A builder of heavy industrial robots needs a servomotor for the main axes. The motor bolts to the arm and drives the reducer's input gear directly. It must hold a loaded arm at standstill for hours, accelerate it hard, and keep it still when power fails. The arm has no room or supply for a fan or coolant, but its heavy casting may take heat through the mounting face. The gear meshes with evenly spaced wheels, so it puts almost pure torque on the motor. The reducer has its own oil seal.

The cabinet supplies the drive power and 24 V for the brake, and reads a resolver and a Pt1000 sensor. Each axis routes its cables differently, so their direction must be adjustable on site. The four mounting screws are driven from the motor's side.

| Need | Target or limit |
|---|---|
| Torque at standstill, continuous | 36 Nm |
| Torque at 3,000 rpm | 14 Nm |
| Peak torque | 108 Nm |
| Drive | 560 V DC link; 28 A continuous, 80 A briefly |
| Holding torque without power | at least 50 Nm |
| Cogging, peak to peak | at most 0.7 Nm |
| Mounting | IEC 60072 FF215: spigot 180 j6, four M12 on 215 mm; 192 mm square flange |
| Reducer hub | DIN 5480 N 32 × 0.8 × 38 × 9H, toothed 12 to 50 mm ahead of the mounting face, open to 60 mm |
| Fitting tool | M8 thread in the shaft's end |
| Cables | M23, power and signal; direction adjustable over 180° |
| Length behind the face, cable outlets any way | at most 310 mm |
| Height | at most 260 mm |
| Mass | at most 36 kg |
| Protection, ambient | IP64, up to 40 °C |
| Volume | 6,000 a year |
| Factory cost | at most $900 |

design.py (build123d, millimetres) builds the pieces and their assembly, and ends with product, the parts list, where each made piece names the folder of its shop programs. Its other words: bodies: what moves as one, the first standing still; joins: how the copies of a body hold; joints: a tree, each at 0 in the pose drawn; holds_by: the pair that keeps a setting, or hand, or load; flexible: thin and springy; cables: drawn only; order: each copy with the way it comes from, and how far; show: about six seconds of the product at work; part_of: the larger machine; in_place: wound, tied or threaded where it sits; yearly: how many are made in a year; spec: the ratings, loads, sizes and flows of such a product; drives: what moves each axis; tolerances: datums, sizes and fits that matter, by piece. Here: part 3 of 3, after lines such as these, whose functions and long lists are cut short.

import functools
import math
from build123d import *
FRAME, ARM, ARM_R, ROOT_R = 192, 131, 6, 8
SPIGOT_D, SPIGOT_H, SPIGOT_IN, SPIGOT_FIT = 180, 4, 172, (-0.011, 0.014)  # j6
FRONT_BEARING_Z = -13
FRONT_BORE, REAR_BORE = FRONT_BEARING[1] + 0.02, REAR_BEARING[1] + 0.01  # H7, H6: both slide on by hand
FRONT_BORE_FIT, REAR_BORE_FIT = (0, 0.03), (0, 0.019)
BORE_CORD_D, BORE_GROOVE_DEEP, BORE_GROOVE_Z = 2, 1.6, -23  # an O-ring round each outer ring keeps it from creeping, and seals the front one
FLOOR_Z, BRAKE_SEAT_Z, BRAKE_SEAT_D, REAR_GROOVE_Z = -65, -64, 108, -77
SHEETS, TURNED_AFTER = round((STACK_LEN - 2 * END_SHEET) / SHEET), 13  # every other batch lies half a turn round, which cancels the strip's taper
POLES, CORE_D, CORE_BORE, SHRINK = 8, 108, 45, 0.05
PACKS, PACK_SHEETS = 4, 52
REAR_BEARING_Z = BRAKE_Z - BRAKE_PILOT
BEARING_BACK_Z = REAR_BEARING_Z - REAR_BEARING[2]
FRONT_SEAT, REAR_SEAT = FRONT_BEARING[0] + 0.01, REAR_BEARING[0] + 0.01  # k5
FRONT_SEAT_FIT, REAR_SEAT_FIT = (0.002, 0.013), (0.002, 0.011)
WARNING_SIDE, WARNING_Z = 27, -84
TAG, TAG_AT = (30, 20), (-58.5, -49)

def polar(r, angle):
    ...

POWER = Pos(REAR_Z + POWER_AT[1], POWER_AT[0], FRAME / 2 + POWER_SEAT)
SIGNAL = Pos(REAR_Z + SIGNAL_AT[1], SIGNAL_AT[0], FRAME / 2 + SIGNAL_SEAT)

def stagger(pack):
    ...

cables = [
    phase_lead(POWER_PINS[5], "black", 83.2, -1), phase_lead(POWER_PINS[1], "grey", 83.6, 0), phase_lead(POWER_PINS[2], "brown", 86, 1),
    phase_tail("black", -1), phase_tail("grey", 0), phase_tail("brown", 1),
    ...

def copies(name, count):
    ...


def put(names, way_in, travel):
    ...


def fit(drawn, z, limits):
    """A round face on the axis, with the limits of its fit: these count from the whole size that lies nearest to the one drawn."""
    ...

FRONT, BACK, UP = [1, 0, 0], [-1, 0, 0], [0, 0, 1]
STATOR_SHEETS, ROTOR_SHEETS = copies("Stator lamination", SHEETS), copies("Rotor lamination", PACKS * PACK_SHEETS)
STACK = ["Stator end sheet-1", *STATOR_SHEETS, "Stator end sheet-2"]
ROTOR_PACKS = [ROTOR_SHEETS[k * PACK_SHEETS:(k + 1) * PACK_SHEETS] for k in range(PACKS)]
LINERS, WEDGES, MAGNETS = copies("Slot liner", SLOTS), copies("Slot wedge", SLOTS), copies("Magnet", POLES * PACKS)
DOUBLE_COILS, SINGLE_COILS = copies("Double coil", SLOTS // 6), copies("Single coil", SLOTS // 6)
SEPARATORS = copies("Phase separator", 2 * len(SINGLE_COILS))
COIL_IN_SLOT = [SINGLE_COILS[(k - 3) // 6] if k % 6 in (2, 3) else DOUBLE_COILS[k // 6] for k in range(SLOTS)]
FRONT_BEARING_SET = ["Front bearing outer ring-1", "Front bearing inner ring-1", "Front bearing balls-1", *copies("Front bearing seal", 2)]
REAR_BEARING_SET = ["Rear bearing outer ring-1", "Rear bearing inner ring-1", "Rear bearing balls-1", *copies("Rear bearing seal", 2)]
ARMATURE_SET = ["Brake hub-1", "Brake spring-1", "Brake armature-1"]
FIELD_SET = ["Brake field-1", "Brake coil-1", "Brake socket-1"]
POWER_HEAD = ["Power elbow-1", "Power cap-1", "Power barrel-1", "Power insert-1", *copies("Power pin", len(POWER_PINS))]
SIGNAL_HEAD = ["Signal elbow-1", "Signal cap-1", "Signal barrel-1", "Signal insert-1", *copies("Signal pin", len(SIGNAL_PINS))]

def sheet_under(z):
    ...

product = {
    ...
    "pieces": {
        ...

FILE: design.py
        "Tie bolt": {"bought": "ISO4762 M8x180", "finish": "blackened steel"},
        "Lid screw": {"bought": "ISO4762 M4x20", "finish": "blackened steel"},
        "Brake screw": {"bought": "ISO4762 M5x16"},
        "Clamp screw": {"bought": "ISO4762 M3x6"},
        "Earth screw": {"bought": "ISO4762 M4x10"},
        "Receptacle screw": {"bought": "ISO4762 M3x8", "finish": "blackened steel"},
        "Dowel": {"bought": "ISO2338 8x20"},
        "Diamond pin": {"bought": "diamond locating pin, hardened, shank 8 m6 x 8, head 7.9 x 12, lands of 1.5", "material": "steel", "finish": "steel"},
    },
    "tolerances": {
        "Front shield": {"features": [fit(SPIGOT_D, SPIGOT_H / 2, SPIGOT_FIT), *[fit(FRONT_BORE, BORE_GROOVE_Z + side * 5, FRONT_BORE_FIT) for side in (1, -1)]]},
        "Rear shield": {"features": [fit(REAR_BORE, REAR_GROOVE_Z + past, REAR_BORE_FIT) for past in (5, -1)]},
        "Shaft": {"features": [fit(FRONT_SEAT, FRONT_BEARING_Z, FRONT_SEAT_FIT), fit(REAR_SEAT, (REAR_BEARING_Z + BEARING_BACK_Z) / 2, REAR_SEAT_FIT)]},
    },
    "bodies": {
        "frame": ["Front shield-1"],
        "rotor": ["Shaft-1", *ROTOR_SHEETS, *copies("Rotor end plate", 2), *MAGNETS, "Bandage-1", "Front bearing inner ring-1", *ARMATURE_SET, *copies("Brake shim", 2),
                  "Core key-1", "Core nut-1", "Brake key-1", "Rear bearing inner ring-1", "Rear circlip-1", "Resolver key-1", "Resolver rotor-1", "Resolver nut-1"],
        "power head": POWER_HEAD,
        "signal head": SIGNAL_HEAD,
    },
    # What is bonded along a stack is joined to one of the sheets under it; the thread-locking compound on the screws is not listed
    "joins": [
        *[[a, b, "weld"] for a, b in zip(STACK, STACK[1:])],  # four flush laser seams, in the roots of the channels; the impregnating resin seals between the sheets
        *[[liner, coil, "glue"] for liner, coil in zip(LINERS, COIL_IN_SLOT)],  # impregnating resin
        *[[wedge, liner, "glue"] for wedge, liner in zip(WEDGES, LINERS)],
        *[[liner, STATOR_SHEETS[SHEETS // 2], "glue"] for liner in LINERS],
        *[[paper, DOUBLE_COILS[k % len(DOUBLE_COILS)], "glue"] for k, paper in enumerate(SEPARATORS)],
        ["Temperature sensor-1", "Double coil-2", "glue"],
        *[[a, b, "glue"] for pack in ROTOR_PACKS for a, b in zip(pack, pack[1:])],  # bonding varnish, baked under pressure
        *[[sheet, "Shaft-1", "press"] for sheet in ROTOR_SHEETS],  # each pack is shrunk on whole, from 170 C
        *[[magnet, ROTOR_PACKS[k % PACKS][PACK_SHEETS // 2], "glue"] for k, magnet in enumerate(MAGNETS)],
        *[["Bandage-1", under, "glue"] for under in [*MAGNETS, *copies("Rotor end plate", 2)]],  # its resin is cured in place
        ["Front bearing inner ring-1", "Shaft-1", "press"], ["Rear bearing inner ring-1", "Shaft-1", "press"],
        ["Core key-1", "Shaft-1", "press"], ["Brake key-1", "Shaft-1", "press"], ["Brake hub-1", "Shaft-1", "press"],
        ["Resolver key-1", "Shaft-1", "press"], ["Brake cover-1", "Brake field-1", "press"],
        ["Resolver nut-1", "Shaft-1", "glue"], ["Core nut-1", "Shaft-1", "glue"],  # thread-locking compound
        *[[f"{name} plug-1", f"{name} socket-1", "snap"] for name in ("Phase", "Brake", "Sensor", "Resolver")],
        ["Sensor socket-1", "Rear shield-1", "snap"],
        *[[f"{pin}-{k}", shield, "press"] for pin in ("Dowel", "Diamond pin") for k, shield in ((1, "Front shield-1"), (2, "Rear shield-1"))],  # a keyed punch sets the diamond across the pins' line
        *[[label, sheet_under(WARNING_Z), "glue"] for label in copies("Warning label", 3)],
        ["Stator tag-1", sheet_under(TAG_AT[0]), "glue"],
        ["Round label-1", "Front shield-1", "glue"], ["Rating label-1", "Rear shield-1", "glue"],
    ],
    "joints": [
        {"name": "shaft", "type": "hinge", "on": "frame", "moves": "rotor", "at": [0, 0, FRAME / 2], "axis": FRONT},
        # The heads are turned by hand to suit the robot's cables
        {"name": "power swivel", "type": "hinge", "on": "frame", "moves": "power head", "at": list(POWER.position), "axis": UP, "range": [-225, 45], "holds_by": ["Power elbow-1", "Power flange-1"]},
        {"name": "signal swivel", "type": "hinge", "on": "frame", "moves": "signal head", "at": list(SIGNAL.position), "axis": UP, "range": [-190, 10], "holds_by": ["Signal elbow-1", "Signal flange-1"]},
    ],
    "drives": [{"joint": "shaft", "by": ["Double coil-1", "Magnet-1"], "rated": 36, "peak": 108, "speed": 18000, "brake": True}],
    # Supplies, all from the robot's cabinet, which also holds the drive, its fuses and the stop circuit:
    # - inverter on a 560 V DC link, 23 A standing and 70 A for a moment: three power pins, 4 mm2 FEP leads, the phase plug, U, V and W, star point;
    #   the leads have the winding's section, so the sensor and the drive's I2t limit guard them too
    # - protective earth: the middle power pin, a 4 mm2 lead, the lug on a serrated washer and a faced boss of the rear shield. The tie bolts clamp both
    #   shields' bare joint faces onto the bare, ground end sheets, and the four weld seams join these to every sheet of the stack
    # - brake output, 24 V DC 1.05 A: two power pins, red and blue leads, the brake plug; a stop cuts it with the inverter, and the brake closes
    # - resolver converter, 7 V 8 kHz 50 mA: six signal pins, a pair each for excitation, sine and cosine, the resolver plug
    # - temperature input, 1 mA: two signal pins, white leads, the socket in the floor, the sensor plug, a double-insulated lead to the Pt1000
    "cables": cables,
    "order": [
        # The stack is gauged under 8 MPa and welded; then its ends are ground to length, its dowel holes reamed and its outside painted
        {"group": "stator", "steps": [
            {"put": STACK[:1]}, *[put(sheet, BACK, 5) for sheet in STACK[1:]],
            put(LINERS, BACK, 120),
            {"put": DOUBLE_COILS, "in_place": "wound"},  # wound on formers and drawn in before the liners' flaps are folded
            put(SEPARATORS[:len(SINGLE_COILS)], FRONT, 30), put(SEPARATORS[len(SINGLE_COILS):], BACK, 30),
            {"put": SINGLE_COILS, "in_place": "wound"},
            put(WEDGES, BACK, 140),
            put("Temperature sensor-1", BACK, 10)]},
        *[{"group": f"pack {k + 1}", "steps": [{"put": pack[:1]}, *[put(sheet, BACK, 5) for sheet in pack[1:]]]} for k, pack in enumerate(ROTOR_PACKS)],
        # Both bearings are pressed on by their inner rings. The brake's gap is shimmed, and tried with a feeler gauge, before its cover goes on;
        # for this the rear outer ring is pushed forward with the wave spring's 200 N, which takes up the bearing's play as in service
        {"group": "rotor", "steps": [
            {"put": ["Shaft-1"]}, put("Rotor end plate-1", BACK, 220), put("Core key-1", UP, 15), *[put(f"@pack {k + 1}", BACK, 220) for k in range(PACKS)],
            put("Rotor end plate-2", BACK, 115), put("Core nut-1", BACK, 115),
            *[put(magnet, [0, *polar(1, k // PACKS * 360 / POLES + stagger(k % PACKS))], 15) for k, magnet in enumerate(MAGNETS)],
            {"put": ["Bandage-1"], "in_place": "wound"},
            put(FRONT_BEARING_SET, FRONT, 90),
            put("Brake key-1", UP, 15), put(ARMATURE_SET, BACK, 95), put(FIELD_SET, BACK, 80),
            put("Brake shim-1", BACK, 50), put(REAR_BEARING_SET, BACK, 50), put("Brake shim-2", BACK, 35), put("Rear circlip-1", BACK, 35),
            put("Brake cover-1", FRONT, 240), put("Resolver key-1", UP, 15)]},
        # The rear shield is wired while it is open: the leads are crimped on the bench, clipped into the inserts through the heads' caps, fed down
        # through the bushes and clipped into their plugs and sockets
        {"group": "rear end", "steps": [
            {"put": ["Rear shield-1"]}, put(["Dowel-2", "Diamond pin-2"], FRONT, 15), put("Shield O-ring-2", FRONT, 10),
            # The shim makes up the depth from the brake's seat to the shoulder, less that from the field's back to the outer ring's, as gauged on this rotor
            put("Bearing shim-1", FRONT, 90), put("Rear bearing O-ring-1", FRONT, 85),
            put(copies("Lead bush", 2), UP, 25), put(copies("Receptacle O-ring", 2), UP, 25),
            # Each receptacle comes whole, and its head is swivelled aside to reach the screws; here the head follows them
            put(["Power flange-1", "Signal flange-1"], UP, 25), put(copies("Receptacle screw", 8), UP, 30), put(POWER_HEAD, UP, 20), put(SIGNAL_HEAD, UP, 30),
            put(["Phase socket-1", "Sensor socket-1"], FRONT, 80), put(copies("Socket screw", 2), FRONT, 75),
            put("Earth washer-1", FRONT, 55), put("Earth lug-1", FRONT, 55), put("Earth washer-2", FRONT, 55), put("Earth screw-1", FRONT, 60),
            put("@rotor", FRONT, 115), put(copies("Brake screw", 4), BACK, 55), put("Brake plug-1", FRONT, 65),
            put(["Phase plug-1", "Sensor plug-1"], FRONT, 65)]},  # these two hang on the stator, and are joined with the rear end 90 short of home
        {"put": ["Front shield-1"]}, put("Bearing O-ring-1", BACK, 25), put("Front circlip-1", FRONT, 20), put("Wave spring-1", BACK, 35),
        put(["Dowel-1", "Diamond pin-1"], BACK, 15), put("Shield O-ring-1", BACK, 10), put("@stator", BACK, 45),
        # The rotor is led in between centres, through the front bore, so that its magnets can't pull it onto the teeth; then bearing and dowels take over
        put("@rear end", BACK, 230), put(copies("Tie bolt seal", 4), BACK, 55), put(copies("Tie bolt", 4), BACK, 230),
        put(["Resolver stator-1", "Resolver rotor-1", "Resolver socket-1"], BACK, 30), put("Resolver nut-1", BACK, 15),
        # With the brake released and direct current from U to V, the resolver's stator is turned by its socket to read zero; then the ring is screwed home
        put("Resolver clamp-1", BACK, 20), put("Resolver plug-1", UP, 10), put(copies("Clamp screw", 4), BACK, 20),
        put("Lid gasket-1", BACK, 15), put("Lid-1", BACK, 20), put(copies("Lid screw", 4), BACK, 30),
        put(["Warning label-1", "Stator tag-1"], [0, -1, 0], 10), put("Warning label-3", [0, 1, 0], 10), put(["Warning label-2", "Round label-1", "Rating label-1"], UP, 10),
    ],
    "show": [{"move": {"shaft": 540}, "seconds": 2}, {"move": {"shaft": -180}, "seconds": 2}, {"move": {"shaft": 720}, "seconds": 2}],
    "spec": {"grams": 32000, "volts": 560, "watts": 4400, "ip": 64, "size": [312, 192, 233], "mates": [["Front shield-1", "PCD 215"], ["Shaft-1", "DIN 5480 W32x0.8x38 8f"]],
             "loads": [{"joint": "shaft", "newton_metres": 108}]},
}
